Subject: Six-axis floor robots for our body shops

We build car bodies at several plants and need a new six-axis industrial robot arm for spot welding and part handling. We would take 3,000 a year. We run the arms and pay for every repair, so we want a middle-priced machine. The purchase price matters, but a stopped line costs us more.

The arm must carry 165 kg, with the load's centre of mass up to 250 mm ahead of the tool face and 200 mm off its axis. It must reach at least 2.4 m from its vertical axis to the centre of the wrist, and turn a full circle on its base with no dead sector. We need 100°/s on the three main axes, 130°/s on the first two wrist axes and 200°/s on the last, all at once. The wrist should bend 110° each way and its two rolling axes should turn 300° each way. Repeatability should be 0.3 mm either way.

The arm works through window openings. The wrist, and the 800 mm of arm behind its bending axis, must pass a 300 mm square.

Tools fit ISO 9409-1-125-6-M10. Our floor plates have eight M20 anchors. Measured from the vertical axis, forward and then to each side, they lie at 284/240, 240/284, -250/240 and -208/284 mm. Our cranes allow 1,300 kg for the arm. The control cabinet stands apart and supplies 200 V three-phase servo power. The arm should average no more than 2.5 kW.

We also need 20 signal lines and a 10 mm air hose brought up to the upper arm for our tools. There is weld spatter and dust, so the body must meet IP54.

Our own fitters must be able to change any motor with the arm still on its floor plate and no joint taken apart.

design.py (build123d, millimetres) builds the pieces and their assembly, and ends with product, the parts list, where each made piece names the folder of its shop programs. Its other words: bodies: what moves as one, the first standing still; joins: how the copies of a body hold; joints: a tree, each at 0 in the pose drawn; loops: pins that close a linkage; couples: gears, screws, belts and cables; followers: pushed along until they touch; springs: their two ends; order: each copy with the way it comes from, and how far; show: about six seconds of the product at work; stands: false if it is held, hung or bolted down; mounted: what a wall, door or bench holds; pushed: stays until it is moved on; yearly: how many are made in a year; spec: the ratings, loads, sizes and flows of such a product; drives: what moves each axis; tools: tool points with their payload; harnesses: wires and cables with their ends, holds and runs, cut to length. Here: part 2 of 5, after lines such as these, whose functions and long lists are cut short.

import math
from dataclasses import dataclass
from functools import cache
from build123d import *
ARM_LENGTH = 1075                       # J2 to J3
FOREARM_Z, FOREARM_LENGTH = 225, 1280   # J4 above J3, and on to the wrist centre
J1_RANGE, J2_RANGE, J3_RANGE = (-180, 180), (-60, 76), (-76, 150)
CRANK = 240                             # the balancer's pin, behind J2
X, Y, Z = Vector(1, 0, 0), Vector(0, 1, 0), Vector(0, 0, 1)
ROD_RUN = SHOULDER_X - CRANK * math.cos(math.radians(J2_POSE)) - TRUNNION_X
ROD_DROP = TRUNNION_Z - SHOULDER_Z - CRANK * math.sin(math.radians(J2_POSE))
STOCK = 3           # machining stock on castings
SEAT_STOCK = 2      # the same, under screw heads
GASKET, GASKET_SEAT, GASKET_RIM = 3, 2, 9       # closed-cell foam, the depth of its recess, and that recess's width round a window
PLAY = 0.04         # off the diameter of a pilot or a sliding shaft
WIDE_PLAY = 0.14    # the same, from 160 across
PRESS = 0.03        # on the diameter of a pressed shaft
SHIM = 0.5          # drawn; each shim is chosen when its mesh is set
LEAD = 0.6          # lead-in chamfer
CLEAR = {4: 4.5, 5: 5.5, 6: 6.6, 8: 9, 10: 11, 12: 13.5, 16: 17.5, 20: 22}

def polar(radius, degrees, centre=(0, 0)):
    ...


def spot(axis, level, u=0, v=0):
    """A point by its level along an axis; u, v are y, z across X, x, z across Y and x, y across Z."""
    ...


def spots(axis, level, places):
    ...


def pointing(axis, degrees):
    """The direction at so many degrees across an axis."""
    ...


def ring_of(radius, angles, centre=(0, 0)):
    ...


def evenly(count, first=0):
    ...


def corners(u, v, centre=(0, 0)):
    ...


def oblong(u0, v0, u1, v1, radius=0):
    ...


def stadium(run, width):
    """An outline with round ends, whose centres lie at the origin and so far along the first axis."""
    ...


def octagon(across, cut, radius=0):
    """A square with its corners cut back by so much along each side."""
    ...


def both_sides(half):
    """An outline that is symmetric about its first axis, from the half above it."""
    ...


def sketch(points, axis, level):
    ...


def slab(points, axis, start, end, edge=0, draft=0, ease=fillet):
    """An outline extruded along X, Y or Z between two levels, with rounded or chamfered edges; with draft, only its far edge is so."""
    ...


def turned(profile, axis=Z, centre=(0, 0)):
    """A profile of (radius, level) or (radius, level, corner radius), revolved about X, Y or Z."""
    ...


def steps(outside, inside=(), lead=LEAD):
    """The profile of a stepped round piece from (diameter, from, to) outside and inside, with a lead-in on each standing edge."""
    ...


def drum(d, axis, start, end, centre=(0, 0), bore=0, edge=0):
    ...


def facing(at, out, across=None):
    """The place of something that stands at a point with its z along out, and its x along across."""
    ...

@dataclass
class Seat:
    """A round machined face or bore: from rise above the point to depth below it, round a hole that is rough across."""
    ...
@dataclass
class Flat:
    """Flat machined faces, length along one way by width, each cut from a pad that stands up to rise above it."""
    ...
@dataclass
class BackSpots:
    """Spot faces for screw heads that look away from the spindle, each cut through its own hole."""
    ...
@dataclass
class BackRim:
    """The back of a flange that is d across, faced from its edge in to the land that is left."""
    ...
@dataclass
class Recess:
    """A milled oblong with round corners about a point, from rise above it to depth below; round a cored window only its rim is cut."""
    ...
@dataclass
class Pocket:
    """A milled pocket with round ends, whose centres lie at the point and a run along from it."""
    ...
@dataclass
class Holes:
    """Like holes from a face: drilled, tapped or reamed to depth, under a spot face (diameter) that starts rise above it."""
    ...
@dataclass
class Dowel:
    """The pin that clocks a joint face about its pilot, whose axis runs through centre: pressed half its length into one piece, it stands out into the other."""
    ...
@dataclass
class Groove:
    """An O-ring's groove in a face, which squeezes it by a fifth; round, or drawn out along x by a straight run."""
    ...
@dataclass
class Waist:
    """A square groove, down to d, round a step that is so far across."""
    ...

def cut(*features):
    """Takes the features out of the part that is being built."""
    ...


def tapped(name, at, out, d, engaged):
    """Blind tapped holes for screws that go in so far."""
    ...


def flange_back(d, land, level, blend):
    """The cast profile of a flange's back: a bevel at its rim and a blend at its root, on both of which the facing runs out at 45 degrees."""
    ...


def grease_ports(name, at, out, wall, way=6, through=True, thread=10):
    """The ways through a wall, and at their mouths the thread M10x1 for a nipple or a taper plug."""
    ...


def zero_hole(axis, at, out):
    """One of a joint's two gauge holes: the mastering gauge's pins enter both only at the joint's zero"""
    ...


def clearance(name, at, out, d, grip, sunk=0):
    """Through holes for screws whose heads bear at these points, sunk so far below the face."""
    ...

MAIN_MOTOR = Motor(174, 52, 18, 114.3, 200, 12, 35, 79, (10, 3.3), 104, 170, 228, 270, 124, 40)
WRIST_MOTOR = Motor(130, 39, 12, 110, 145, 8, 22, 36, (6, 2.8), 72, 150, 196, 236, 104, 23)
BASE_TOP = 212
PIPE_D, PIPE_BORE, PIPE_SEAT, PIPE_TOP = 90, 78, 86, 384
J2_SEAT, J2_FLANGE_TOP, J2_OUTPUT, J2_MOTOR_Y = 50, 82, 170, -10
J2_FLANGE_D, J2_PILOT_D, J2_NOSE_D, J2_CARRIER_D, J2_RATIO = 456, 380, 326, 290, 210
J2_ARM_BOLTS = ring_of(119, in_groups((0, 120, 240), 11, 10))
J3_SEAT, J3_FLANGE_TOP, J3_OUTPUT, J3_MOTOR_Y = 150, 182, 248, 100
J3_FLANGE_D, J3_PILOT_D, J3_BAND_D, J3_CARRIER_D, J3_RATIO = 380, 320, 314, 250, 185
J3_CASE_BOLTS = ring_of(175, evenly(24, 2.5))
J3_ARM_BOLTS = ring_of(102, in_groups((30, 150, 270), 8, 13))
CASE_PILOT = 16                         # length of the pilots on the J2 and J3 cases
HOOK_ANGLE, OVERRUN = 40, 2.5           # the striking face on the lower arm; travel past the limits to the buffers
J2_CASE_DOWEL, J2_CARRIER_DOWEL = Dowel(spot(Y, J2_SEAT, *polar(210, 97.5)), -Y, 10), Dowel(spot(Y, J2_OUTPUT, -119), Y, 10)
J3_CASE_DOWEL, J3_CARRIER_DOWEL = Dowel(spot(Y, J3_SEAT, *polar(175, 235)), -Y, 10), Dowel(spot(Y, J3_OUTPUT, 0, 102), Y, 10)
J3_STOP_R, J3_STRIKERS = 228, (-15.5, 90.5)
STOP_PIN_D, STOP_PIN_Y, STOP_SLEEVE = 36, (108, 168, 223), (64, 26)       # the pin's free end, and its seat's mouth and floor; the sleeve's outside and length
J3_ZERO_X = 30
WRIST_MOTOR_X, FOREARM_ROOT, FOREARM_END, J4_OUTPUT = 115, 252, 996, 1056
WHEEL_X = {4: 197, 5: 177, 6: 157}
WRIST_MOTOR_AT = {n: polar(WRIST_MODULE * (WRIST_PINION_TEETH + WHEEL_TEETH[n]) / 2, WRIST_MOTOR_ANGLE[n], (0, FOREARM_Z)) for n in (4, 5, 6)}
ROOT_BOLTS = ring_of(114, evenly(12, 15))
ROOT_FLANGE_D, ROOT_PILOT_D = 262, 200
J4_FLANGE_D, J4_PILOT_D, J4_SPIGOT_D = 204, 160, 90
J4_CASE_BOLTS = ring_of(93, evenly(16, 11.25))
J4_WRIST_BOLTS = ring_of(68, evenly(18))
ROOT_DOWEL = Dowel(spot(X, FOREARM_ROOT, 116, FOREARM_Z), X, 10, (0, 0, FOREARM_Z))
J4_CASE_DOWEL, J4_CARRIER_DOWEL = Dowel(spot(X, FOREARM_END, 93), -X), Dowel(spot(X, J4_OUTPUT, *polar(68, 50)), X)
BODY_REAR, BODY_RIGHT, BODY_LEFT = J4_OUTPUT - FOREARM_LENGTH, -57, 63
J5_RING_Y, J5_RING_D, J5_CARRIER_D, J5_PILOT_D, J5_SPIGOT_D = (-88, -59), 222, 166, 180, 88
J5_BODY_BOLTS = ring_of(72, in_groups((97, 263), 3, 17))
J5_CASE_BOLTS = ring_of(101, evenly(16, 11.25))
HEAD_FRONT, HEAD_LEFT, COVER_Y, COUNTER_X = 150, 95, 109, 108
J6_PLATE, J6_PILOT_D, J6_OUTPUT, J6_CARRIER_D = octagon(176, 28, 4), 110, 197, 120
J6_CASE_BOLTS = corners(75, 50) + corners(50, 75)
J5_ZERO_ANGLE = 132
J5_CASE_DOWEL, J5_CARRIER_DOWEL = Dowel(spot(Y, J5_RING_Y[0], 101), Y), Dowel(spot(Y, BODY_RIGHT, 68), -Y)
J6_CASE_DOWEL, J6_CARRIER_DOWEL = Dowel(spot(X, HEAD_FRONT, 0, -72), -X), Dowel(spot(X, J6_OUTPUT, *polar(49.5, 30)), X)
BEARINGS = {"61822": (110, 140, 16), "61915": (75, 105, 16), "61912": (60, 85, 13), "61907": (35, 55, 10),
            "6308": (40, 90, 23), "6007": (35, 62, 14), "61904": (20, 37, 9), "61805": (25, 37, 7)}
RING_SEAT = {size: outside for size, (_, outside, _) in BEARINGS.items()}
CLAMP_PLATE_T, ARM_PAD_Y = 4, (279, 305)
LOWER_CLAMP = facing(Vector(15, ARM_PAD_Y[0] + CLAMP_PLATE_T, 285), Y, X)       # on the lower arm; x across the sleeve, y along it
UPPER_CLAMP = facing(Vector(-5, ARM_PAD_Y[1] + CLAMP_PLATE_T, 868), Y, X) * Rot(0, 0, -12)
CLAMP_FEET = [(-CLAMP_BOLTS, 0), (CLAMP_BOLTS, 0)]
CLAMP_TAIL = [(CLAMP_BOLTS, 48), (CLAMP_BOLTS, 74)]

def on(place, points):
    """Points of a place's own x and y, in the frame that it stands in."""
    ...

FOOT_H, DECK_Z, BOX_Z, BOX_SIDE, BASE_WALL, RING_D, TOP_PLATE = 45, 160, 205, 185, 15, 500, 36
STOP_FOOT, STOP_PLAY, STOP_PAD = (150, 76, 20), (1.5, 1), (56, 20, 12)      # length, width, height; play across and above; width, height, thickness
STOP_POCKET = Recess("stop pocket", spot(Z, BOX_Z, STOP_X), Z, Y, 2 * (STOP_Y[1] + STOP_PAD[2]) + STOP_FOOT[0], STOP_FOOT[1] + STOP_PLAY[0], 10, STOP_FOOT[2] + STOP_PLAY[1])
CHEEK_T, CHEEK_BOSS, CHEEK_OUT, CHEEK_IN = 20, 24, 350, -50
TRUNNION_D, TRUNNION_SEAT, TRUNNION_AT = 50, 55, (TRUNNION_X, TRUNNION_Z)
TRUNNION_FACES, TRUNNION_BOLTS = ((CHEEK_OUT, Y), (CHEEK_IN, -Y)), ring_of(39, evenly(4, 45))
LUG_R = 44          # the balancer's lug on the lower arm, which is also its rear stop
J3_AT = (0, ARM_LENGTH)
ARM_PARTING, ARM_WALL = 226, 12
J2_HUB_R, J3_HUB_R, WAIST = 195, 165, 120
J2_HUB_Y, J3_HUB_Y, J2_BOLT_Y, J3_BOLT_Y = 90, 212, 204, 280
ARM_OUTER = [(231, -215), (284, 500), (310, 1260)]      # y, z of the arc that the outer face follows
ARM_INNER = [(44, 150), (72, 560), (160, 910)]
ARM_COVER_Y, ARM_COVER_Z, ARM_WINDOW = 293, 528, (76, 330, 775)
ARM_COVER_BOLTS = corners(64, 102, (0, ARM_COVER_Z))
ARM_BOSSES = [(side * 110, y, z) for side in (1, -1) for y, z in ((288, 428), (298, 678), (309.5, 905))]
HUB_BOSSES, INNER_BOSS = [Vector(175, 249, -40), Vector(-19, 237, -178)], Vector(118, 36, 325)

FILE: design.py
DISH_PAD_Z, DISH_PAD_DRAFT = 154, 2
LUG_Y, ROD_PIN_D = (92, 131, 139), 30
STOP_PIN_AT = polar(J3_STOP_R, (sum(J3_STRIKERS) + sum(J3_RANGE)) / 2 - 180, J3_AT)
STOP_WELL, STOP_GROOVE = 68, Waist("groove for the set screw", 32, 196, 206, STOP_PIN_D)      # the pin bends in this well
STOP_SCREW_AT = spot(Y, (STOP_GROOVE.start + STOP_GROOVE.end) / 2, *STOP_PIN_AT)
STOP_SCREW_HOLES = [Holes("way to the stop pin", [STOP_SCREW_AT - X * 73], -X, CLEAR[8], 30), Holes("stop pin's screw", [STOP_SCREW_AT - X * 43], -X, 8, 26, "tap", True)]

J2_ARM_HOLES = clearance("J2 screws", spots(Y, J2_BOLT_Y, J2_ARM_BOLTS), Y, 12, J2_BOLT_Y - J2_OUTPUT + STOCK + 1)
J3_ARM_HOLES = clearance("J3 screws", spots(Y, J3_BOLT_Y, [(u, v + ARM_LENGTH) for u, v in J3_ARM_BOLTS]), Y, 12, J3_BOLT_Y - J3_OUTPUT + STOCK + 1)
ARM_OUTLETS = [grease_ports("J2 outlet", [Vector(0, J2_BOLT_Y + 4, 69)], Y, 42, way=8.5), grease_ports("J3 outlet", [Vector(0, J3_BOLT_Y + 4, ARM_LENGTH + 62)], Y, 40, way=8.5)]
ARM_TOOLING = Holes("tooling holes", [Vector(side * 20, y, z) for y, z in ((50, 400), (98, 700)) for side in (1, -1)], -Y, 8.5, 22, through=True, countersink=15)      # in the inner wall
ARM_RIGHT = [Seat("J2 carrier seat", spot(Y, J2_OUTPUT - 6), -Y, J2_CARRIER_D, 6, rough=170, fit=True),
             Seat("J3 carrier seat", spot(Y, J3_OUTPUT - 8, *J3_AT), -Y, J3_CARRIER_D, 8, rough=140, fit=True)]
STOP_PIN_SEAT = Seat("stop pin's seat", spot(Y, STOP_PIN_Y[1], *STOP_PIN_AT), -Y, STOP_PIN_D, STOP_PIN_Y[2] - STOP_PIN_Y[1], rise=1, rough=STOP_PIN_D - 2 * STOCK)
ARM_LEFT = [Seat("J2 screw face", spot(Y, J2_BOLT_Y), Y, 266, rise=STOCK + 1, boss=210),
            Seat("J3 screw face", spot(Y, J3_BOLT_Y, *J3_AT), Y, 232, rise=STOCK + 1, boss=176),
            Flat("cover face", [Vector(0, ARM_COVER_Y, ARM_COVER_Z)], Y, Z, 244, 164)]
ARM_COVER_HOLES = tapped("cover", spots(Y, ARM_COVER_Y, ARM_COVER_BOLTS), Y, 8, 9)
ARM_CLAMP_HOLES = [tapped("clamps", on(LOWER_CLAMP * Pos(0, 0, -CLAMP_PLATE_T), CLAMP_FEET) + on(UPPER_CLAMP * Pos(0, 0, -CLAMP_PLATE_T), CLAMP_FEET), Y, 6, 9),
                   tapped("clamp plates", on(LOWER_CLAMP * Rot(180, 0, 0) * Pos(0, 0, CLAMP_PLATE_T), CLAMP_TAIL) + on(UPPER_CLAMP * Pos(0, 0, -CLAMP_PLATE_T), CLAMP_TAIL), Y, 6, 8)]
ROD_PIN_SEAT = [Seat("lug face", Vector(-CRANK, LUG_Y[2], 0), Y, 54, rise=STOCK + 1, rough=8.5),
                Seat("pin bore", Vector(-CRANK, LUG_Y[2], 0), Y, ROD_PIN_D, LUG_Y[2] - LUG_Y[0] + 1, rough=8.5, fit=True)]
ARM_JIG = [J2_ARM_HOLES, J3_ARM_HOLES, *(thread for _, thread in ARM_OUTLETS), ARM_COVER_HOLES, *ARM_CLAMP_HOLES,
           Holes("equipment bosses", [Vector(*p) for p in ARM_BOSSES], Y, 10, 14, "tap"), Holes("hub bosses", HUB_BOSSES, Y, 8, 12, "tap"), Holes("inner boss", [INNER_BOSS], -Y, 10, 14, "tap"),
           J2_CARRIER_DOWEL.socket(), J3_CARRIER_DOWEL.socket(Z * ARM_LENGTH), *STOP_SCREW_HOLES,
           zero_hole(2, Vector(J2_HUB_R - 2, 150, 0), X), zero_hole(3, Vector(J3_ZERO_X, 240, ARM_LENGTH + J3_HUB_R - 3), Z)]


def arm_front_view(inset=0):
    """The outline seen along the joint axes: two hubs and a waist."""
    low, high, waist = J2_HUB_R - inset, J3_HUB_R - inset, WAIST - inset
    with BuildSketch(Plane.XZ.offset(-ARM_PARTING)) as view:
        with BuildLine():
            for side in (1, -1):
                FilletPolyline((side * polar(low, 14)[0], polar(low, 14)[1]), (side * waist, polar(low, 14)[1] + (polar(low, 14)[0] - waist) / math.tan(math.radians(14))),
                               (side * waist, ARM_LENGTH + polar(high, -9)[1] - (polar(high, -9)[0] - waist) / math.tan(math.radians(9))), (side * polar(high, -9)[0], ARM_LENGTH + polar(high, -9)[1]), radius=700)
            ThreePointArc(polar(low, 14), (0, -low), polar(low, 166))
            ThreePointArc(polar(high, -9, J3_AT), (0, ARM_LENGTH + high), polar(high, 189, J3_AT))
        make_face()
    return view.sketch.face()


def arm_skin(arc, inset, far):
    """All that lies beyond one of the arm's curved faces, as far as y = far."""
    (y0, z0), middle, (y1, z1) = [(y + math.copysign(inset, ARM_PARTING - far), z) for y, z in arc]
    with BuildPart() as part:
        with BuildSketch(Plane.YZ):
            with BuildLine():
                ThreePointArc((y0, z0), middle, (y1, z1))
                Polyline((y1, z1), (y1, 1300), (far, 1300), (far, -260), (y0, -260), (y0, z0))
            make_face()
        extrude(amount=300, both=True)
    return part.part


@cache
def arm_outside():
    with BuildPart() as part:
        view = arm_front_view()
        for face, depth in ((view, 190), (-view, 100)) if view.normal_at().Y < 0 else ((-view, 190), (view, 100)):
            extrude(face, amount=depth, taper=1.5)
        add(arm_skin(ARM_OUTER, 0, 400), mode=Mode.SUBTRACT)
        outer = max((f for f in part.faces() if f.normal_at().Y > 0.9), key=lambda f: f.area)
        fillet(outer.edges(), 5)
        add(arm_skin(ARM_INNER, 0, 0), mode=Mode.SUBTRACT)
        # the hook that meets the front buffer
        hook = [polar(240, HOOK_ANGLE), (*polar(322, HOOK_ANGLE), 4), (212, 244, 10), (120, 274), (110, 190)]
        add(slab(hook, Y, 24, 172) & slab([(100, 24), (260, 24), (260, 112), (140, 180), (100, 180)], Z, 100, 300))
        # room for the reducers' flanges
        add(turned([(0, 0), (240, 0), (237, J2_HUB_Y, 4), (0, J2_HUB_Y)], Y), mode=Mode.SUBTRACT)
        add(turned([(0, 100), (200, 100), (197, J3_HUB_Y, 12), (0, J3_HUB_Y)], Y, J3_AT), mode=Mode.SUBTRACT)
        add(slab([(-160, -90), (-CRANK + 30, -LUG_R, 20), (-CRANK - LUG_R, -LUG_R, LUG_R - 14), (-CRANK - LUG_R, LUG_R, LUG_R), (-CRANK + 20, LUG_R, 30), (-160, 100)], Y, LUG_Y[0], LUG_Y[1], 3))
        add(drum(50, Y, LUG_Y[1] - 2, LUG_Y[2] + STOCK, (-CRANK, 0)))
        add(slab(oblong(-14, ARM_PARTING - 34, 14, ARM_PARTING), Z, -J2_HUB_R, 10 - J2_HUB_R))      # the gate's flat
        # pads and bosses on the outer face
        add(slab(oblong(-81, ARM_COVER_Z - 120, 81, ARM_COVER_Z + 120, 14), Y, 262, ARM_COVER_Y + STOCK, draft=1.5))
        for place, tail in ((LOWER_CLAMP, -1), (UPPER_CLAMP, 1)):
            pad = [(-68, -23 * tail, 8), (68, -23 * tail, 8), (68, 88 * tail, 8), (36, 88 * tail, 8), (36, 23 * tail, 8), (-68, 23 * tail, 8)]
            add(slab(pad, Z, -CLAMP_PLATE_T - 20, -CLAMP_PLATE_T, draft=1.5).moved(place))
        add([turned([(0, y - 44), (8, y - 44), (15, y - 22), (14, y, 2), (0, y)], Y, (x, z)) for x, y, z in ARM_BOSSES])
        add([turned([(0, ARM_PARTING), (11, ARM_PARTING), (10, at.Y, 1), (0, at.Y)], Y, (at.X, at.Z)) for at in HUB_BOSSES])
        x, y, z = INNER_BOSS
        add(turned([(0, y), (14, y, 2), (15, y + 22), (8, y + 44), (0, y + 44)], Y, (x, z)))
    return part.part


@cache
def arm_pockets():
    """The dishes round the screws, and the recesses for the reducers."""
    with BuildPart() as part:
        add(turned([(0, J2_BOLT_Y - 2), (84, J2_BOLT_Y - 2, 20), (100, J2_BOLT_Y + STOCK, 6), (136, J2_BOLT_Y + STOCK, 8), (160, 224, 20), (178, 275), (0, 275)], Y))
        add(turned([(0, J3_BOLT_Y - 2), (68, J3_BOLT_Y - 2, 20), (84, J3_BOLT_Y + STOCK, 6), (119, J3_BOLT_Y + STOCK, 6), (140, 296, 15), (160, 322), (0, 322)], Y, J3_AT))
        add(turned([(0, 80), (170, 80), (167, J2_OUTPUT - 6, 3), (J2_CARRIER_D / 2 - STOCK, J2_OUTPUT - 6), (J2_CARRIER_D / 2 - STOCK - 1, J2_OUTPUT - STOCK), (88, J2_OUTPUT - STOCK), (80, J2_OUTPUT + 10, 6), (0, J2_OUTPUT + 10)], Y))
        add(turned([(0, 200), (134, 200), (131, J3_OUTPUT - 8, 2), (J3_CARRIER_D / 2 - STOCK, J3_OUTPUT - 8), (J3_CARRIER_D / 2 - STOCK - 1, J3_OUTPUT - STOCK), (74, J3_OUTPUT - STOCK), (68, J3_OUTPUT + 10, 6), (0, J3_OUTPUT + 10)], Y, J3_AT))
        _, mouth, floor = STOP_PIN_Y      # the stop pin's well, and its seat, which is cored
        add(turned([(0, 120), (STOP_WELL / 2 + 1.5, 120), (STOP_WELL / 2, mouth, 4), (STOP_PIN_SEAT.rough / 2 + 0.5, mouth), (STOP_PIN_SEAT.rough / 2 - 1, floor + 2, 1), (0, floor + 2)], Y, STOP_PIN_AT))
        add(slab([(*polar(r, HOOK_ANGLE + a), 7) for r, a in ((256, 5), (298, 4), (286, 18), (256, 15.5))], Y, 20, 116, 4))      # lightens the hook
        add(slab(oblong(-20, DISH_PAD_Z, 20, 190, 4), Y, J2_BOLT_Y, 250, draft=DISH_PAD_DRAFT), mode=Mode.SUBTRACT)      # the pad of the witness plate
        for _, thread in ARM_OUTLETS:
            at = thread.at[0]
            add(turned([(0, at.Y - 12), (16, at.Y - 12), (14, at.Y, 2), (0, at.Y)], Y, (at.X, at.Z)), mode=Mode.SUBTRACT)
    return part.part


@cache
def arm_room():
    """The hollow between the hubs, and the window by which the cables dive under the cover."""
    width, low, high = ARM_WINDOW
    with BuildPart() as part:
        extrude(arm_front_view(ARM_WALL + 3), amount=200, both=True)
        add([arm_skin(ARM_OUTER, ARM_WALL + 6, 450), arm_skin(ARM_INNER, ARM_WALL, 0)], mode=Mode.SUBTRACT)
        add([turned([(0, 0), (252, 0), (250, 104, 10), (184, 104, 10), (192, 320), (0, 320)], Y), slab(oblong(-250, -250, 250, 90), Y, 0, 320)], mode=Mode.SUBTRACT)
        add([turned([(0, 0), (212, 0), (210, 226, 10), (166, 226, 10), (176, 330), (0, 330)], Y, J3_AT), slab(oblong(-250, ARM_LENGTH - 90, 250, 1300), Y, 0, 330)], mode=Mode.SUBTRACT)
        # the boss of the stop pin, and a rib from it to the rear wall
        well, end = STOP_WELL / 2 + ARM_WALL, STOP_PIN_Y[2] + ARM_WALL
        add([turned([(0, 120), (well + 2, 120), (well, STOP_PIN_Y[1] + ARM_WALL, 8), (STOP_PIN_D + 1.5, STOP_PIN_Y[1] + ARM_WALL + 6, 6), (STOP_PIN_D, end, 8), (0, end)], Y, STOP_PIN_AT),
             slab(oblong(-150, STOP_PIN_AT[1] - 14, STOP_PIN_AT[0], STOP_PIN_AT[1] + 14), Y, 120, STOP_SCREW_AT.Y + 14, 4, draft=1.5)], mode=Mode.SUBTRACT)
        add(slab(oblong(-width / 2, low, width / 2, high, 24), Y, 230, 305))
    return part.part


def make_lower_arm():
    with BuildPart() as part:
        add(arm_outside())
        add([arm_pockets(), arm_room()], mode=Mode.SUBTRACT)
        cut(ARM_TOOLING, *(way for way, _ in ARM_OUTLETS), *ARM_RIGHT, STOP_PIN_SEAT, *ARM_LEFT, *ROD_PIN_SEAT, *ARM_JIG)
    return part.part


# ================================================================ elbow housing
J4_AT = (0, FOREARM_Z)
ELBOW_FRONT, ELBOW_LEFT, ELBOW_RIGHT, DUCT_Y = 250, 104, -120, 126
USER_AT, USER_SIZE = (-4, 8), (208, 128)
USER_BOLTS = corners(96, 54, USER_AT) + [(92, 44), (80, -49)]
USER_SEAT = Recess("gasket seat", spot(X, ELBOW_FRONT, *USER_AT), X, Y, 180, 120, 28, GASKET_SEAT, rim=GASKET_RIM)
USER_WINDOW, USER_EDGE = [(u + USER_AT[0], v + USER_AT[1], r) for u, v, r in USER_SEAT.edge(GASKET_RIM)], [(u, v, 6) for u, v in corners(USER_SIZE[0] / 2, USER_SIZE[1] / 2, USER_AT)]
USER_ENTRY = Holes("cable entry", [Vector(200, ELBOW_LEFT, 124)], pointing(X, 62), 25, 66, through=True)       # the only way into the box behind the user's panel
ENTRY_AT = facing(USER_ENTRY.at[0], USER_ENTRY.out)
DUCT_BOLTS = [(232, 122), (158, 122), (200, -42)]
ELBOW_BRACKET_BOLTS = [(200, 300), (200, 332)]
HORN_Y, HORN_TOP, RIM_BOSS = (110, 132), 262, spot(X, 237, *polar(141, 65, J4_AT))
# The pinions of J4 and J5 reach past the other wheels, so each has a bearing of its own behind its teeth, in a boss of the rear wall
PINION_WAY, PINION_BOSS, PINION_BEARING_X = RING_SEAT["61907"], 68, {4: 162, 5: 150}
PINION_WAY_END = {6: 143, **{n: x + BEARINGS["61907"][2] + 1 for n, x in PINION_BEARING_X.items()}}

J3_CASE_HOLES = tapped("J3 case", spots(Y, J3_SEAT, J3_CASE_BOLTS), Y, 10, 14)
ELBOW_TOOLING = Holes("tooling holes", spots(Y, J3_SEAT, ring_of(175, (115, 190, 280))), Y, 8.5, 42, through=True)
ELBOW_LEFT_CUTS = [Seat("case face", spot(Y, J3_SEAT), Y, J3_FLANGE_D, rise=STOCK + 1, rough=J3_PILOT_D - 6),
                   Seat("case pilot", spot(Y, J3_SEAT), Y, J3_PILOT_D, CASE_PILOT + 2, rough=J3_PILOT_D - 6, fit=True), J3_CASE_HOLES, J3_CASE_DOWEL.socket(), ELBOW_TOOLING]
J3_MOTOR_HOLES = tapped("J3 motor", spots(Y, J3_MOTOR_Y, MAIN_MOTOR.bolts()), -Y, 12, 17)
ELBOW_RIGHT_CUTS = [Seat("motor face", spot(Y, J3_MOTOR_Y), -Y, 234, rise=STOCK + 1, rough=84),
                    Seat("motor pilot", spot(Y, J3_MOTOR_Y), -Y, MAIN_MOTOR.pilot, 6, rough=84, fit=True), J3_MOTOR_HOLES]
ROOT_HOLES = tapped("forearm", spots(X, FOREARM_ROOT, [(u, v + FOREARM_Z) for u, v in ROOT_BOLTS]), X, 12, 19.5)
ELBOW_FRONT_CUTS = [Seat("forearm face", spot(X, FOREARM_ROOT, *J4_AT), X, ROOT_FLANGE_D + 4, rise=STOCK + 1, rough=ROOT_PILOT_D - 6),
                    Flat("panel face", [USER_SEAT.at], X, Y, USER_SIZE[0] + 4, USER_SIZE[1] + 4),
                    Seat("forearm pilot", spot(X, FOREARM_ROOT, *J4_AT), X, ROOT_PILOT_D, FOREARM_ROOT - WHEEL_X[4] + 3, rough=ROOT_PILOT_D - 6, fit=True),
                    Seat("bearing seat", spot(X, 150, *J4_AT), X, RING_SEAT["61907"], 10, fit=True),
                    Seat("bearing relief", spot(X, 140, *J4_AT), X, 48, 2), ROOT_HOLES, ROOT_DOWEL.seat, USER_SEAT]
WRIST_MOTOR_HOLES = {n: tapped(f"J{n} motor", spots(X, WRIST_MOTOR_X, WRIST_MOTOR.bolts(at)), -X, 8, 13) for n, at in WRIST_MOTOR_AT.items()}
ELBOW_REAR_CUTS = [Flat("J4 and J5 motor faces", [spot(X, WRIST_MOTOR_X, -91, 223)], -X, Z, 264, 140), Flat("J6 motor face", [spot(X, WRIST_MOTOR_X, *WRIST_MOTOR_AT[6])], -X, Z, 130, 130),
                   *(Seat(f"J{n} motor pilot", spot(X, WRIST_MOTOR_X, *at), -X, WRIST_MOTOR.pilot, 5, rough=PINION_WAY - 6, fit=True) for n, at in WRIST_MOTOR_AT.items()),
                   *(Seat(f"J{n} pinion way", spot(X, WRIST_MOTOR_X + 5, *at), -X, PINION_WAY, PINION_WAY_END[n] - WRIST_MOTOR_X - 4, rough=PINION_WAY - 6, fit=n in PINION_BEARING_X)
                     for n, at in WRIST_MOTOR_AT.items()), *WRIST_MOTOR_HOLES.values()]
USER_HOLES = Holes("user panel", spots(X, ELBOW_FRONT, USER_BOLTS), X, 6, 11, "tap")
DUCT_HOLES = tapped("side cover", spots(Y, DUCT_Y, DUCT_BOLTS), Y, 6, 9)
ELBOW_BRACKET_HOLES = tapped("bracket", spots(Y, ELBOW_LEFT + 8, ELBOW_BRACKET_BOLTS), Y, 8, 12)
CASE_INLET, CASE_OUTLET = Vector(172, -166, 240), Vector(172, 40, 371.3)
ELBOW_INLETS = [grease_ports("J3 inlet", [spot(Y, J3_MOTOR_Y, 0, -104)], -Y, 31), grease_ports("gear case inlet", [CASE_INLET], -Y, 23)]
ELBOW_OUTLET = grease_ports("gear case outlet", [CASE_OUTLET], pointing(X, 93.6), 18)
ELBOW_TIES = [Holes("tie post", [at], out, 6, 10, "tap") for at, out in ((Vector(12, HORN_Y[0], 214), -Y), (Vector(150, ELBOW_LEFT + 1, 180), Y))]
ELBOW_JIG = [USER_HOLES, USER_ENTRY, DUCT_HOLES, ELBOW_BRACKET_HOLES, *ELBOW_TIES, *ELBOW_INLETS[0], *ELBOW_INLETS[1], *ELBOW_OUTLET,
             Holes("horn", spots(Y, HORN_Y[1], [(38, 236), (46, 206)]), Y, 6, 9, "tap"), Holes("rim boss", [RIM_BOSS], pointing(X, 65), 8, 12, "tap"),
             zero_hole(3, Vector(J3_ZERO_X, sum(HORN_Y) / 2, HORN_TOP), Z)]


@cache
def elbow_outside():
    with BuildPart() as part:
        # the front box, which slopes down to the J3 disc
        rows = [(ELBOW_RIGHT, 165, -92, -100), (ELBOW_LEFT, 70, -88, -176)]     # y, rear x, z of the floor in front and behind
        loft([sketch([(ELBOW_FRONT, 130, 10), (rear, 130, 10), (rear, back, 10), (ELBOW_FRONT, front, 14)], Y, y) for y, rear, front, back in rows])
        add(slab(USER_EDGE, X, ELBOW_FRONT - 1, ELBOW_FRONT + STOCK))
        add(turned([(0, ELBOW_RIGHT), (123, ELBOW_RIGHT), (118, J3_MOTOR_Y - STOCK), (0, J3_MOTOR_Y - STOCK)], Y), mode=Mode.SUBTRACT)
        add(turned([(0, J3_MOTOR_Y - STOCK), (140, J3_MOTOR_Y - STOCK, 20), (187, 118, 12), (186.2, J3_SEAT + STOCK), (0, J3_SEAT + STOCK)], Y))
        # the gear case, with the pads for the three motors and the boss for the forearm
        add(slab([(ELBOW_LEFT + 1, 84, 6), (ELBOW_LEFT + 1, 348, 14), (84, 374, 14), (-140, 360, 14), (-163, 338, 14), (-156, 112, 14), (-134, 90, 14)], X, WRIST_MOTOR_X + 1, 222, 5))
        for at in WRIST_MOTOR_AT.values():
            add(slab([(u + at[0], v + at[1], 4) for u, v, _ in octagon(126, 9)], X, WRIST_MOTOR_X - STOCK, WRIST_MOTOR_X + 12))
        add(turned([(0, 184), (104, 184), (114, 196), (ROOT_FLANGE_D / 2, 226, 6), (ROOT_FLANGE_D / 2, FOREARM_ROOT + STOCK), (0, FOREARM_ROOT + STOCK)], X, J4_AT))
        add([drum(76, X, 210, 228, WRIST_MOTOR_AT[4], edge=5), drum(22, Z, -24, 0, edge=2).moved(facing(RIM_BOSS, pointing(X, 65)))])
        # the rim of the cable duct, the bracket's pad, and the horn; the rim's lower edge and the horn's rear edge meet the stop of J3
        add(slab([(244, 136, 6), (146, 136, 6), (146, 80), (*polar(192, J3_STRIKERS[0]), 8), (*polar(249, J3_STRIKERS[0]), 8)], Y, ELBOW_LEFT - 24, DUCT_Y))
        add(slab(oblong(182, 284, 218, 346, 6), Y, ELBOW_LEFT - 6, ELBOW_LEFT + 8, draft=1.5))
        add(slab([polar(160, J3_STRIKERS[1]), (*polar(HORN_TOP, J3_STRIKERS[1]), 8), (52, HORN_TOP, 8), (76, 150)], Y, *HORN_Y, 3))
        add(turned([(0, CASE_INLET.Y), (13, CASE_INLET.Y), (14, CASE_INLET.Y + 14), (0, CASE_INLET.Y + 14)], Y, (CASE_INLET.X, CASE_INLET.Z)))
    return part.part

@cache
def elbow_rooms():
    """The grease rooms of J3 and the gear case, and the way of the user's cables"""
    with BuildPart() as part:
        add(turned([(0, J3_MOTOR_Y - STOCK - 2), (42, J3_MOTOR_Y - STOCK - 2), (42, 130), (J3_PILOT_D / 2 - STOCK, 130, 2), (J3_PILOT_D / 2 - STOCK, J3_SEAT + STOCK + 2), (0, J3_SEAT + STOCK + 2)], Y))
        add(slab([(88, 150, 20), (88, 340, 20), (70, 358, 20), (-130, 345, 20), (-148, 328, 20), (-142, 118, 20), (-125, 106, 20), (50, 112, 20)], X, 140, 205, 6))
        add(drum(ROOT_PILOT_D - 6, X, 152, FOREARM_ROOT + STOCK + 2, J4_AT))
        add(drum(76, X, 130, 150, J4_AT), mode=Mode.SUBTRACT)
        add([drum(PINION_BOSS, X, 130, PINION_WAY_END[n], WRIST_MOTOR_AT[n], edge=2) for n in PINION_BEARING_X], mode=Mode.SUBTRACT)
        for n, at in WRIST_MOTOR_AT.items():
            add(drum(PINION_WAY - 6, X, WRIST_MOTOR_X - STOCK - 2, PINION_WAY_END[n] + 2, at))
        add(drum(56, X, 190, 219, WRIST_MOTOR_AT[4]))
        rows = [(ELBOW_RIGHT + 13, 174, -78, -86), (ELBOW_LEFT - 14, 134, -76, -122)]
        loft([sketch([(ELBOW_FRONT - 16, 80, 8), (rear, 80, 8), (rear, back, 8), (ELBOW_FRONT - 16, front, 8)], Y, y) for y, rear, front, back in rows])
        add(slab(USER_WINDOW, X, ELBOW_FRONT - 30, ELBOW_FRONT + STOCK + 2))
        duct = slab([(218, 140), (174, 140), (190, 60, 30), (196, -20, 10), (230, -20, 10), (230, 70, 20)], Y, ELBOW_LEFT + 2, DUCT_Y + 2)
        add([duct - drum(38, Z, -50, 0).moved(ENTRY_AT), drum(36, Z, 0, 60).moved(ENTRY_AT)])
    return part.part


def make_elbow_housing():
    with BuildPart() as part:
        add(elbow_outside())
        add(elbow_rooms(), mode=Mode.SUBTRACT)
        cut(*ELBOW_LEFT_CUTS, *ELBOW_RIGHT_CUTS, *ELBOW_FRONT_CUTS, *ELBOW_REAR_CUTS, *ELBOW_JIG)
    return part.part


# ================================================================ forearm (about the J4 axis)
TUBE_D, TUBE_WALL, ROOT_FLANGE_T, ROOT_PILOT, ROOT_LAND = 152, 12, 18, 8, 202
FOREARM_BOSSES, BOSS_Z = (410, 580, 750), 90
J4_WALL, J4_SEAL = (955, 969), (60, 80, 8)      # they close the grease room of J4 behind
ROOT_CLEARANCE = clearance("root screws", spots(X, FOREARM_ROOT + ROOT_FLANGE_T, ROOT_BOLTS), X, 12, ROOT_FLANGE_T + 1)
J4_CASE_HOLES = tapped("J4 case", spots(X, FOREARM_END, J4_CASE_BOLTS), X, 8, 16)
ROOT_GROOVE = Groove(spot(X, FOREARM_ROOT), -X, 203)
FOREARM_REAR = [Seat("pilot end", spot(X, FOREARM_ROOT - ROOT_PILOT), -X, ROOT_FLANGE_D + 6, rise=STOCK + 1, rough=96),
                Seat("flange and pilot", spot(X, FOREARM_ROOT), -X, ROOT_FLANGE_D + 6, rise=ROOT_PILOT, boss=ROOT_PILOT_D - WIDE_PLAY, fit=True),
                Seat("bearing seat", spot(X, FOREARM_ROOT - ROOT_PILOT), -X, RING_SEAT["61915"], 16.2, rough=96, fit=True), ROOT_GROOVE, ROOT_DOWEL.socket(-Z * FOREARM_Z),
                BackRim("seats of the root screws", spot(X, FOREARM_ROOT + ROOT_FLANGE_T), X, ROOT_FLANGE_D, ROOT_LAND)]
FOREARM_FRONT = [Seat("case face", spot(X, FOREARM_END), X, J4_FLANGE_D + 10, rise=STOCK + 1, rough=J4_PILOT_D - 8), Seat("wall face", spot(X, J4_WALL[1]), X, J4_SEAL[1] + 20, rise=STOCK + 1, rough=J4_SEAL[0] + 10),
                 Seat("case pilot", spot(X, FOREARM_END), X, J4_PILOT_D, 14, rough=J4_PILOT_D - 8, fit=True), J4_CASE_HOLES, J4_CASE_DOWEL.socket(),
                 Seat("seal seat", spot(X, J4_WALL[1]), X, *J4_SEAL[1:], rough=J4_SEAL[0] + 10, fit=True)]
J4_INLET = grease_ports("J4 inlet", [Vector(979, -J4_FLANGE_D / 2 - 2, 0)], -Y, 29)     # behind the reducer, whose case has the outlet in front
FOREARM_JIG = [Holes("equipment bosses", spots(Z, BOSS_Z, [(x, y) for x in FOREARM_BOSSES for y in (-15, 15)]), Z, 8, 13, "tap"),
               *J4_INLET, zero_hole(4, Vector(985, 0, J4_FLANGE_D / 2 + 2), Z)]


@cache
def forearm_outside():
    r, root, flange = TUBE_D / 2, FOREARM_ROOT, FOREARM_ROOT + ROOT_FLANGE_T + SEAT_STOCK
    with BuildPart() as part:
        add(turned([(0, root - ROOT_PILOT - STOCK), (ROOT_PILOT_D / 2 + STOCK, root - ROOT_PILOT - STOCK), (ROOT_PILOT_D / 2 + STOCK, root - STOCK), (ROOT_FLANGE_D / 2, root - STOCK),
                    *flange_back(ROOT_FLANGE_D, ROOT_LAND, flange, 7.5), (r, flange + 73, 160), (r, FOREARM_END - 76, 60), (J4_FLANGE_D / 2 + 2, FOREARM_END - 28, 8),
                    (J4_FLANGE_D / 2 + 2, FOREARM_END + STOCK), (0, FOREARM_END + STOCK)], X))
        for x in FOREARM_BOSSES:
            add(slab(oblong(x - 16, -31, x + 16, 31, 15), Z, 60, BOSS_Z, 3, draft=3))
    return part.part


@cache
def forearm_room():
    r, hole = TUBE_D / 2 - TUBE_WALL, J4_SEAL[0] / 2 + 5
    return turned([(0, FOREARM_ROOT - 20), (48, FOREARM_ROOT - 20), (48, FOREARM_ROOT + 13), (84, FOREARM_ROOT + 14, 8), (r, FOREARM_ROOT + 88, 160), (r, J4_WALL[0], 8),
                   (hole, J4_WALL[0]), (hole, J4_WALL[1] + STOCK), (hole + 11, J4_WALL[1] + STOCK), (hole + 14, J4_WALL[1]), (J4_PILOT_D / 2 - 4, J4_WALL[1], 4), (J4_PILOT_D / 2 - 4, FOREARM_END + 10), (0, FOREARM_END + 10)], X)


def make_forearm():
    with BuildPart() as part:
        add(forearm_outside())
        add(forearm_room(), mode=Mode.SUBTRACT)
        cut(*FOREARM_REAR, *FOREARM_FRONT, ROOT_CLEARANCE, *FOREARM_JIG)
    return part.part


# ================================================================ wrist body
NECK_R, BODY_FLANGE_D, BODY_FLANGE_T, BODY_FLANGE_LAND, BODY_EAR_T = 53, 166, 34, 121, 18
J5_MITRE_BACK, J6_MITRE_BACK = 72, 40       # mounting distances
BODY_BEARING_Y, MITRE_WAY, BODY_PAD_Y = 41, 55, 86        # the way that a J6 mitre gear passes
NAME_PAD = Vector(-133, 0, -NECK_R - 2)

WRIST_CLEARANCE = clearance("J4 screws", spots(X, BODY_REAR + BODY_FLANGE_T, J4_WRIST_BOLTS), X, 8, BODY_FLANGE_T + 1)
BODY_CLEARANCE = clearance("J5 screws", spots(Y, BODY_RIGHT + BODY_EAR_T, J5_BODY_BOLTS), Y, 12, BODY_EAR_T + 1)
BODY_LAND = Seat("mitre way", spot(X, -J5_MITRE_BACK - SHIM), -X, 82, 8, rough=78)
BODY_REAR_CUTS = [Seat("J4 face", spot(X, BODY_REAR), -X, BODY_FLANGE_D + 4, rise=STOCK + 1, rough=86),
                  Seat("bearing bore", spot(X, BODY_REAR), -X, RING_SEAT["6308"], -J5_MITRE_BACK - SHIM - BODY_REAR, rough=86, fit=True),
                  Holes("J4 screws", spots(X, BODY_REAR, J4_WRIST_BOLTS), -X, CLEAR[8], BODY_FLANGE_T + SEAT_STOCK + 1, through=True), J4_CARRIER_DOWEL.socket(-X * FOREARM_LENGTH), BODY_LAND,
                  BackRim("seats of the J4 screws", spot(X, BODY_REAR + BODY_FLANGE_T), X, BODY_FLANGE_D, BODY_FLANGE_LAND)]
BODY_RIGHT_CUTS = [Seat("J5 face", spot(Y, BODY_RIGHT), -Y, J5_CARRIER_D + 4, rise=STOCK + 1, rough=80),
                   Seat("J5 pilot", spot(Y, BODY_RIGHT), -Y, J5_SPIGOT_D, 6, rough=80, fit=True), Seat("mitre room", spot(Y, BODY_RIGHT + 6), -Y, 85, 28, rough=80),
                   Holes("J5 screws", spots(Y, BODY_RIGHT, J5_BODY_BOLTS), -Y, CLEAR[12], BODY_EAR_T + SEAT_STOCK + 1, through=True), J5_CARRIER_DOWEL.seat,
                   BackSpots("seats of the J5 screws", BODY_CLEARANCE.at, Y, 21)]
BODY_LEFT_CUTS = [Seat("left face", spot(Y, BODY_LEFT), Y, 90, rise=STOCK + 1, rough=MITRE_WAY - 6),
                  Seat("bearing and seal seat", spot(Y, BODY_LEFT), Y, RING_SEAT["6007"], BODY_LEFT - BODY_BEARING_Y, rough=MITRE_WAY - 6, fit=True),
                  Seat("mitre way", spot(Y, BODY_BEARING_Y), Y, MITRE_WAY, 7, rough=MITRE_WAY - 6)]
J5_INLET = grease_ports("J5 inlet", [Vector(-45, 0, -NECK_R)], -Z, 14, way=9, thread=12)      # into the mitre room; the outlet is in the reducer's end wall
BODY_JIG = [*J5_INLET, Holes("equipment pad", spots(Y, BODY_PAD_Y, [(BODY_REAR + 20, z) for z in (-20, 0, 20)]), Y, 5, 6, "tap"),
            zero_hole(4, Vector(BODY_REAR + 17, 0, BODY_FLANGE_D / 2), Z), zero_hole(5, spot(Y, BODY_RIGHT + 9, *polar(J5_CARRIER_D / 2, J5_ZERO_ANGLE)), pointing(Y, J5_ZERO_ANGLE))]


@cache
def body_outside():
    flange, ear = BODY_REAR + BODY_FLANGE_T + SEAT_STOCK, BODY_RIGHT + BODY_EAR_T + SEAT_STOCK
    with BuildPart() as part:
        add(turned([(0, BODY_REAR - STOCK), (BODY_FLANGE_D / 2, BODY_REAR - STOCK), *flange_back(BODY_FLANGE_D, BODY_FLANGE_LAND, flange, 4.5), (NECK_R - 1, BODY_REAR + 80), (0, BODY_REAR + 80)], X))
        rows = [(BODY_REAR + 46, 56, 55), (-140, NECK_R + 1, 40), (-95, NECK_R, 32), (0, NECK_R, 26)]       # x, half width, corner radius
        sides = lambda half, corner: both_sides([(half - 1.4, half, corner), (1.4 - half, half, corner)])      # drafted from the middle plane
        loft([sketch([(half, 0), *sides(half, corner)[:2], (-half, 0), *sides(half, corner)[2:]], X, x) for x, half, corner in rows], ruled=True)
        add(turned([(0, BODY_RIGHT - STOCK), (J5_CARRIER_D / 2, BODY_RIGHT - STOCK), (J5_CARRIER_D / 2, ear, 2), (NECK_R + 1, ear, 5), (NECK_R + 1, NECK_R + 1, 6),
                    (42, NECK_R + 1, 3), (42, BODY_LEFT + STOCK), (0, BODY_LEFT + STOCK)], Y))
        # pads on the flange's left and under the neck
        add([slab(oblong(BODY_REAR + 8, 62, BODY_REAR + BODY_FLANGE_T - 3, BODY_PAD_Y, 3), Z, 0, z, draft=1.5) for z in (42, -42)])
        add(slab(oblong(NAME_PAD.X - 21, -21, NAME_PAD.X + 21, 21, 3), Z, -NECK_R + 4, NAME_PAD.Z, draft=3))
    return part.part


@cache
def body_room():
    """The grease room of the two mitre pairs"""
    with BuildPart() as part:
        add(turned([(0, BODY_REAR - STOCK - 2), (43, BODY_REAR - STOCK - 2), (43, -J5_MITRE_BACK - 3), (BODY_LAND.rough / 2, -J5_MITRE_BACK - 3), (BODY_LAND.rough / 2, -66), (44.5, -66, 3), (44.5, -20, 3), (0, -20)], X))
        add(turned([(0, BODY_RIGHT - STOCK - 2), (40, BODY_RIGHT - STOCK - 2), (40, BODY_BEARING_Y - 6, 6), (MITRE_WAY / 2 - 3, BODY_BEARING_Y - 6), (MITRE_WAY / 2 - 3, BODY_LEFT + STOCK + 2), (0, BODY_LEFT + STOCK + 2)], Y))
    return part.part


def make_wrist_body():
    with BuildPart() as part:
        add(body_outside())
        add(body_room(), mode=Mode.SUBTRACT)
        cut(*BODY_REAR_CUTS, *BODY_RIGHT_CUTS, *BODY_LEFT_CUTS, *BODY_JIG)
    return part.part


# ================================================================ wrist head: a fork round the body
HEAD_FLOOR, HEAD_INNER, SPUR_ROOM, IDLER_PIN_D, COUNTER_BOSS = 73, 65, 68, 20, 76
COUNTER_AT, IDLER_AT = (COUNTER_X, 0), (COUNTER_X / 2, 0)
WEDGE_NOSE, WEDGE_RELIEF_Y = 69, -24       # the nose clears the neck at both limits of J5, and its relief swings 3 over the heads of the carrier's screws
HEAD_SIDE = both_sides([(HEAD_FRONT - 1, 46, 8), (118, 60, 30), (-18, 60, 30), (-64, 38, 14)])
COVER_BOLTS = [(x, side * z) for side in (1, -1) for x, z in ((136, 36), (42, 48), (-52, 30))]
COVER_PINS = spots(Y, HEAD_LEFT, [(0, 48), (90, -48)])
COVER_DOWELS = [Dowel(at, Y, centre=tuple(other)) for at, other in zip(COVER_PINS, COVER_PINS[::-1])]

J5_CASE_HOLES = tapped("J5 case", spots(Y, J5_RING_Y[0], J5_CASE_BOLTS), -Y, 10, 15)
J6_CASE_HOLES = tapped("J6 case", spots(X, HEAD_FRONT, J6_CASE_BOLTS), X, 8, 10)
HEAD_COVER_HOLES = tapped("cover", spots(Y, HEAD_LEFT, COVER_BOLTS), Y, 6, 9)
HEAD_RIGHT_CUTS = [Seat("J5 face", spot(Y, J5_RING_Y[0]), -Y, J5_RING_D + 4, rise=STOCK + 1, rough=J5_PILOT_D - 6),
                   Seat("J5 pilot", spot(Y, J5_RING_Y[0]), -Y, J5_PILOT_D, 9, rough=J5_PILOT_D - 6, fit=True), J5_CASE_HOLES, J5_CASE_DOWEL.socket()]
HEAD_LEFT_CUTS = [Flat("cover face", [spot(Y, HEAD_LEFT, 46, 0)], Y, X, 228, 128), Pocket("floor", spot(Y, HEAD_FLOOR + STOCK), Y, X, COUNTER_X, SPUR_ROOM - 3, STOCK),
                  Seat("seal seat", spot(Y, HEAD_FLOOR), Y, BEARINGS["6007"][1], HEAD_FLOOR - HEAD_INNER + 1, rough=56, fit=True),
                  Seat("bearing seat", spot(Y, HEAD_FLOOR, *COUNTER_AT), Y, RING_SEAT["6007"], HEAD_FLOOR - BODY_BEARING_Y, rough=MITRE_WAY - 6, fit=True),
                  Seat("mitre way", spot(Y, BODY_BEARING_Y, *COUNTER_AT), Y, MITRE_WAY, 30, rough=MITRE_WAY - 6),
                  Holes("idler pin", [spot(Y, HEAD_FLOOR, *IDLER_AT)], Y, IDLER_PIN_D, HEAD_FLOOR - HEAD_INNER + 1, "ream", True), HEAD_COVER_HOLES, *(dowel.seat for dowel in COVER_DOWELS)]
HEAD_FRONT_CUTS = [Seat("J6 face", spot(X, HEAD_FRONT), X, 240, rise=2 * STOCK, rough=54),
                   Seat("J6 pilot", spot(X, HEAD_FRONT), X, J6_PILOT_D, 6, rough=54, fit=True), Seat("mitre room", spot(X, HEAD_FRONT - 6), X, 60, 25, rough=54), J6_CASE_HOLES, J6_CASE_DOWEL.socket()]
J6_INLET = grease_ports("J6 inlet", [Vector(133, J5_RING_Y[0], 0)], -Y, 62)      # into the mitre room; the outlet is in the tool flange
HEAD_JIG = [*J6_INLET, zero_hole(5, spot(Y, sum(J5_RING_Y) / 2, *polar(J5_RING_D / 2, J5_ZERO_ANGLE)), pointing(Y, J5_ZERO_ANGLE)), zero_hole(6, Vector(HEAD_FRONT - 8, 0, 87), Z)]


@cache
def head_outside():
    """Drafted both ways from the ring's inner face."""
    (low, high), front = J5_RING_Y, HEAD_FRONT + 2 * STOCK
    with BuildPart() as part:
        # the wedge in front, which lets the neck swing through 125 degrees
        add(slab(both_sides([(front, 88), (133, 88, 6), (WEDGE_NOSE, 4, 6)]), Y, high, 88, draft=1.1) & slab(both_sides([(90, 58), (60, 89), (high, 89)]), X, 60, front))
        add(turned([(0, low - STOCK), (J5_RING_D / 2 - 0.8, low - STOCK), (J5_RING_D / 2, high), (0, high)], Y))
        # the web that spreads the wedge's load over the ring
        loft([sketch(both_sides([(x, z), polar(107, angle)]), Y, y) for y, x, z, angle in ((high, front, 88, 80), (low, front - 1, 60, 68))])
        add(turned([(0, low - STOCK - 1), (J5_PILOT_D / 2 - STOCK, low - STOCK - 1), (J5_PILOT_D / 2 - STOCK, WEDGE_RELIEF_Y, 3), (0, WEDGE_RELIEF_Y)], Y), mode=Mode.SUBTRACT)
        add(slab(HEAD_SIDE, Y, HEAD_LEFT + STOCK, HEAD_INNER, draft=-1.1))
        # the boss round the counter shaft's bearing, which passes the neck's rounded corner
        add(turned([(0, BODY_BEARING_Y - 16), (COUNTER_BOSS / 2 - 7, BODY_BEARING_Y - 16), (COUNTER_BOSS / 2, BODY_BEARING_Y, 10), (COUNTER_BOSS / 2, HEAD_INNER + 2), (0, HEAD_INNER + 2)], Y, COUNTER_AT))
    return part.part


@cache
def head_rooms():
    """The grease room of the spur gears and the last mitre pair"""
    with BuildPart() as part:
        add(slab(stadium(COUNTER_X, SPUR_ROOM), Y, HEAD_FLOOR + STOCK, HEAD_LEFT + STOCK + 2))
        add(drum(56, Y, HEAD_INNER - 2, HEAD_FLOOR + STOCK + 2))
        add(drum(MITRE_WAY - 6, Y, 8, HEAD_FLOOR + STOCK + 2, COUNTER_AT))
        add(drum(54, X, COUNTER_X + 8, HEAD_FRONT + 2 * STOCK + 2))
    return part.part


def make_wrist_head():
    with BuildPart() as part:
        add(head_outside())
        add(head_rooms(), mode=Mode.SUBTRACT)
        cut(*HEAD_RIGHT_CUTS, *HEAD_LEFT_CUTS, *HEAD_FRONT_CUTS, *HEAD_JIG)
    return part.part


# ================================================================ balancer (from its trunnions, x toward the rod's eye)
CAN_D, CAN_BORE, CAN_REAR, CAN_FRONT, CAN_PLATE_T, CAN_BOSS = 310, 282, -118, 334, 23, 174
CAN_OCTAGON = octagon(312, 68, 14)
CAN_BOLTS = corners(128, 92) + corners(92, 128)
CAN_HOLES = tapped("front plate", spots(X, CAN_FRONT, CAN_BOLTS), X, 12, 17)
CAN_VENTS = Holes("vents", spots(X, CAN_REAR, ring_of(108, evenly(4, 45))), -X, 8, 17, "tap", True)        # also hold it on the mill, and later the bridge that takes the springs' pull off the pins
BUSH_D, BUSH_LENGTH, CAN_PLUG_D, CAN_FLOOR = 58, 26, 70, CAN_REAR + 11        # the rear dome is as thick as the wall
CAN_FRONT_CUTS = [Seat("front face", spot(X, CAN_FRONT), X, 366, rise=STOCK + 2, rough=CAN_BORE),
                  Seat("pilot", spot(X, CAN_FRONT), X, CAN_BORE + 6, 8, rough=CAN_BORE, fit=True), CAN_HOLES]
CAN_SIDE_CUTS = [[Seat("trunnion face", out * CAN_BOSS, out, 104, rise=STOCK + 1),
                  Seat("bush seat", out * CAN_BOSS, out, BUSH_D, BUSH_LENGTH - 1, fit=True)] for out in (Y, -Y)]


@cache
def can_outside():
    r = CAN_D / 2
    with BuildPart() as part:
        add(turned([(0, CAN_REAR - 6), (r, CAN_REAR + 4, 34), (r, CAN_FRONT - 10), (0, CAN_FRONT - 10)], X))
        add(slab(CAN_OCTAGON, X, CAN_FRONT - 29, CAN_FRONT + STOCK))
        for way in (1, -1):
            add(turned([(0, 120 * way), (53, 120 * way), (47, (CAN_BOSS + STOCK) * way, 3), (0, (CAN_BOSS + STOCK) * way)], Y))
            add([slab(oblong(20, 130 * way, 76, (r + 4) * way, 3), Z, 0, z, 2, draft=1.5) for z in (48, -48)])
    return part.part


@cache
def can_room():
    """With a hole at the rear for the core's second print"""
    return turned([(0, CAN_REAR - 10), (CAN_PLUG_D / 2, CAN_REAR - 10), (CAN_PLUG_D / 2, CAN_FLOOR), (CAN_BORE / 2, CAN_FLOOR + 7, 16), (CAN_BORE / 2, CAN_FRONT + STOCK + 2), (0, CAN_FRONT + STOCK + 2)], X)


def make_balancer_can():
    with BuildPart() as part:
        add(can_outside())
        add(can_room(), mode=Mode.SUBTRACT)
        cut(CAN_VENTS, *CAN_FRONT_CUTS, *CAN_SIDE_CUTS[0], *CAN_SIDE_CUTS[1])
    return part.part


# Springs: wire, outside diameter, active coils; all have the same free length. Each is drawn as the tube that it fills
SPRINGS, SPRING_FREE = {"outer": (21, 268, 4.7), "middle": (17, 214, 6.2), "inner": (14, 168, 8)}, 570
SPRING_GRADE = "54SiCrV6, quenched and tempered to 1900 MPa"        # every stroke of J2 works them
SPRING_STEP, SPRING_PLAY = 5, 3     # each stands in a recess of the plate and round a step of the piston, so much deeper than the last

PLATE_PILOT, PLATE_BOSS, ROD_D, ROD_BUSH_D, ROD_BUSH_LENGTH = 7, (116, 222), 45, 55, 26
PLATE_FRONT, PLATE_RIM = CAN_FRONT + CAN_PLATE_T, CAN_FRONT - PLATE_PILOT
PLATE_HOLES = clearance("screws", spots(X, PLATE_FRONT, CAN_BOLTS), X, 12, CAN_PLATE_T + STOCK + 1)
PLATE_FRONT_CUTS = [Flat("front face", [spot(X, PLATE_FRONT)], X, Y, 320, 320),
                    Seat("bush seats", spot(X, PLATE_FRONT), X, ROD_BUSH_D, PLATE_FRONT - PLATE_BOSS[1] + 1, rough=ROD_BUSH_D - 4, fit=True)]
PLATE_REAR_CUTS = [Seat("boss face", spot(X, PLATE_BOSS[1]), -X, 80, rise=STOCK + 1, rough=ROD_BUSH_D - 4),
                   Seat("rim", spot(X, PLATE_RIM), -X, 300, rise=STOCK + 1, boss=PLATE_BOSS[0] + 20),
                   Seat("flange and pilot", spot(X, CAN_FRONT), -X, 372, rise=PLATE_PILOT, boss=CAN_BORE + 6 - WIDE_PLAY, fit=True),
                   *(Seat(f"{which} spring seat", spot(X, PLATE_RIM + k * SPRING_STEP), -X, outside + SPRING_PLAY, SPRING_STEP, boss=PLATE_BOSS[0] + 20) for k, (which, (_, outside, _)) in enumerate(SPRINGS.items()))]
ROD_INLET = grease_ports("rod", [spot(X, PLATE_FRONT, 0, 43)], X, ROD_BUSH_LENGTH + 12)
PLATE_JIG = [PLATE_HOLES, *ROD_INLET, Holes("jacking holes", spots(X, PLATE_FRONT, corners(111, 111)), X, 8, CAN_PLATE_T, "tap", True)]


@cache
def plate_outside():
    r, end = PLATE_BOSS[0] / 2, PLATE_BOSS[1] - STOCK
    with BuildPart() as part:
        add(slab(CAN_OCTAGON, X, PLATE_FRONT + STOCK, CAN_FRONT - STOCK, draft=1.5))
        add(turned([(0, end), (38, end, 2), (39, end + 16), (r - 2, end + 32, 10), (r, PLATE_RIM - STOCK, 4), (CAN_BORE / 2 + 6, PLATE_RIM - STOCK), (CAN_BORE / 2 + 6.5, CAN_FRONT), (0, CAN_FRONT)], X))
    return part.part


def plate_room():
    """The rod's way, with a grease room between its two bushes"""
    r, rear, front = ROD_BUSH_D / 2 - 2, PLATE_BOSS[1] + ROD_BUSH_LENGTH, PLATE_FRONT - ROD_BUSH_LENGTH
    return turned([(0, PLATE_BOSS[1] - STOCK - 2), (r, PLATE_BOSS[1] - STOCK - 2), (r, rear), (45, rear + 16, 10), (47, front, 4), (r, front), (r, PLATE_FRONT + STOCK + 2), (0, PLATE_FRONT + STOCK + 2)], X)


def make_balancer_plate():
    with BuildPart() as part:
        add(plate_outside())
        add(plate_room(), mode=Mode.SUBTRACT)
        cut(*PLATE_FRONT_CUTS, *PLATE_REAR_CUTS, *PLATE_JIG)
    return part.part


# ================================================================ turned pieces, along their own z
@dataclass
class Round:
    """A stepped round piece: (diameter, from, to) outside and inside."""
    outside: list
    inside: list = ()
    lead: float = LEAD

    @property
    def profile(self):
        return steps(self.outside, self.inside, self.lead)


def make_round(shape, *features):
    with BuildPart() as part:
        add(turned(shape.profile))
        if features:
            cut(*features)
    return part.part


# Balancer; levels on rod and piston are from the rod's eye
ROD_ENDS, PISTON_Z, EYE_THREAD, EYE_LENGTH = (-511, -69), (-533, -515, -510, -505, -497), 30, 110
PISTON_D = [SPRINGS["outer"][1], *(outside - 2 * wire - SPRING_PLAY for wire, outside, _ in SPRINGS.values())]
PISTON = Round(list(zip(PISTON_D, PISTON_Z, PISTON_Z[1:])), [(CLEAR[20], PISTON_Z[0], ROD_ENDS[0]), (ROD_D + 0.2, ROD_ENDS[0], PISTON_Z[-1])])
ROD_HOLES = [tapped("piston screw", [spot(Z, ROD_ENDS[0])], -Z, 20, 38), tapped("rod end", [spot(Z, ROD_ENDS[1])], Z, EYE_THREAD, EYE_LENGTH + ROD_ENDS[1] + 4)]
WIPER = (ROD_D, 55, 7)
ROD_BUSH = Round([(ROD_BUSH_D + 2 * PRESS, -ROD_BUSH_LENGTH, 0), (68, 0, 9)], [(ROD_D + 0.1, -ROD_BUSH_LENGTH, 9 - WIPER[2]), (WIPER[1], 9 - WIPER[2], 9)])
TRUNNION_BUSH = Round([(BUSH_D + 2 * PRESS, 2 - BUSH_LENGTH, 0), (68, 0, 1.7)], [(TRUNNION_D, 2 - BUSH_LENGTH, 1.7)], 0.4)
# The three pins slide in and are screwed fast, so that the balancer is changed without a press
PIN_HEAD, PIN_SINK, PIN_GREASE_Z, EYE_WIDTH = 12, 6.5, -38, 22
TRUNNION_PIN = Round([(TRUNNION_D - 2 * PLAY, -49, -CHEEK_BOSS), (TRUNNION_SEAT - PLAY, -CHEEK_BOSS, 0), (98, 0, PIN_HEAD)])
TRUNNION_PIN_HOLES = clearance("screws", spots(Z, PIN_HEAD - PIN_SINK, TRUNNION_BOLTS), Z, 6, PIN_HEAD - PIN_SINK, sunk=PIN_SINK)
TRUNNION_PORT = grease_ports("bush", [Z * PIN_HEAD], Z, PIN_HEAD - PIN_GREASE_Z + 3, through=False)
TRUNNION_CROSS_HOLE = Holes("way to the bush", [Vector(0, TRUNNION_D / 2, PIN_GREASE_Z)], Y, 4, TRUNNION_D / 2 - 2, through=True)
ROD_PIN = Round([(ROD_PIN_D - PLAY / 2, LUG_Y[0] + 2, LUG_Y[2] + EYE_WIDTH), (ROD_PIN_D + 7, LUG_Y[2] + EYE_WIDTH, LUG_Y[2] + EYE_WIDTH + 10)])
ROD_PIN_HOLE = tapped("end screw", [Z * (LUG_Y[0] + 2)], -Z, 8, 14)
SPRING_SEATS = {which: math.hypot(ROD_RUN, ROD_DROP) + z for which, z in zip(SPRINGS, PISTON_Z[1:])}
SPRING_FITTED = PLATE_RIM + SPRING_STEP - SPRING_SEATS["outer"]

STOP_PIN = Round([(STOP_PIN_D - 0.3, STOP_PIN_Y[0], STOP_PIN_Y[2])], lead=1)
STOP_SLEEVE_BORE, STOP_PARTING = STOP_PIN_D - 1, BOX_Z - STOP_POCKET.depth + STOP_FOOT[2] / 2      # the sleeve is stretched over its pin

CABLE_PIPE = Round([(PIPE_SEAT + 2 * PRESS, BASE_TOP - TOP_PLATE + 1, BASE_TOP - 6), (PIPE_D, BASE_TOP - 6, PIPE_TOP)], [(PIPE_BORE, BASE_TOP - TOP_PLATE + 1, PIPE_TOP)], 1)


def make_piston():
    return make_round(PISTON)


def make_balancer_rod():
    return make_round(Round([(ROD_D, *ROD_ENDS)], lead=0), *ROD_HOLES)


def make_rod_bush():
    return make_round(ROD_BUSH)


def make_trunnion_bush():
    return make_round(TRUNNION_BUSH)


def make_trunnion_pin():
    return make_round(TRUNNION_PIN, TRUNNION_PIN_HOLES, *TRUNNION_PORT, TRUNNION_CROSS_HOLE)


def make_rod_pin():
    return make_round(ROD_PIN, ROD_PIN_HOLE)


def make_spring(which):
    wire, outside, _ = SPRINGS[which]
    return make_round(Round([(outside, 0, SPRING_FITTED)], [(outside - 2 * wire, 0, SPRING_FITTED)], 0))


def make_outer_spring():
    return make_spring("outer")


def make_middle_spring():
    return make_spring("middle")


def make_inner_spring():
    return make_spring("inner")
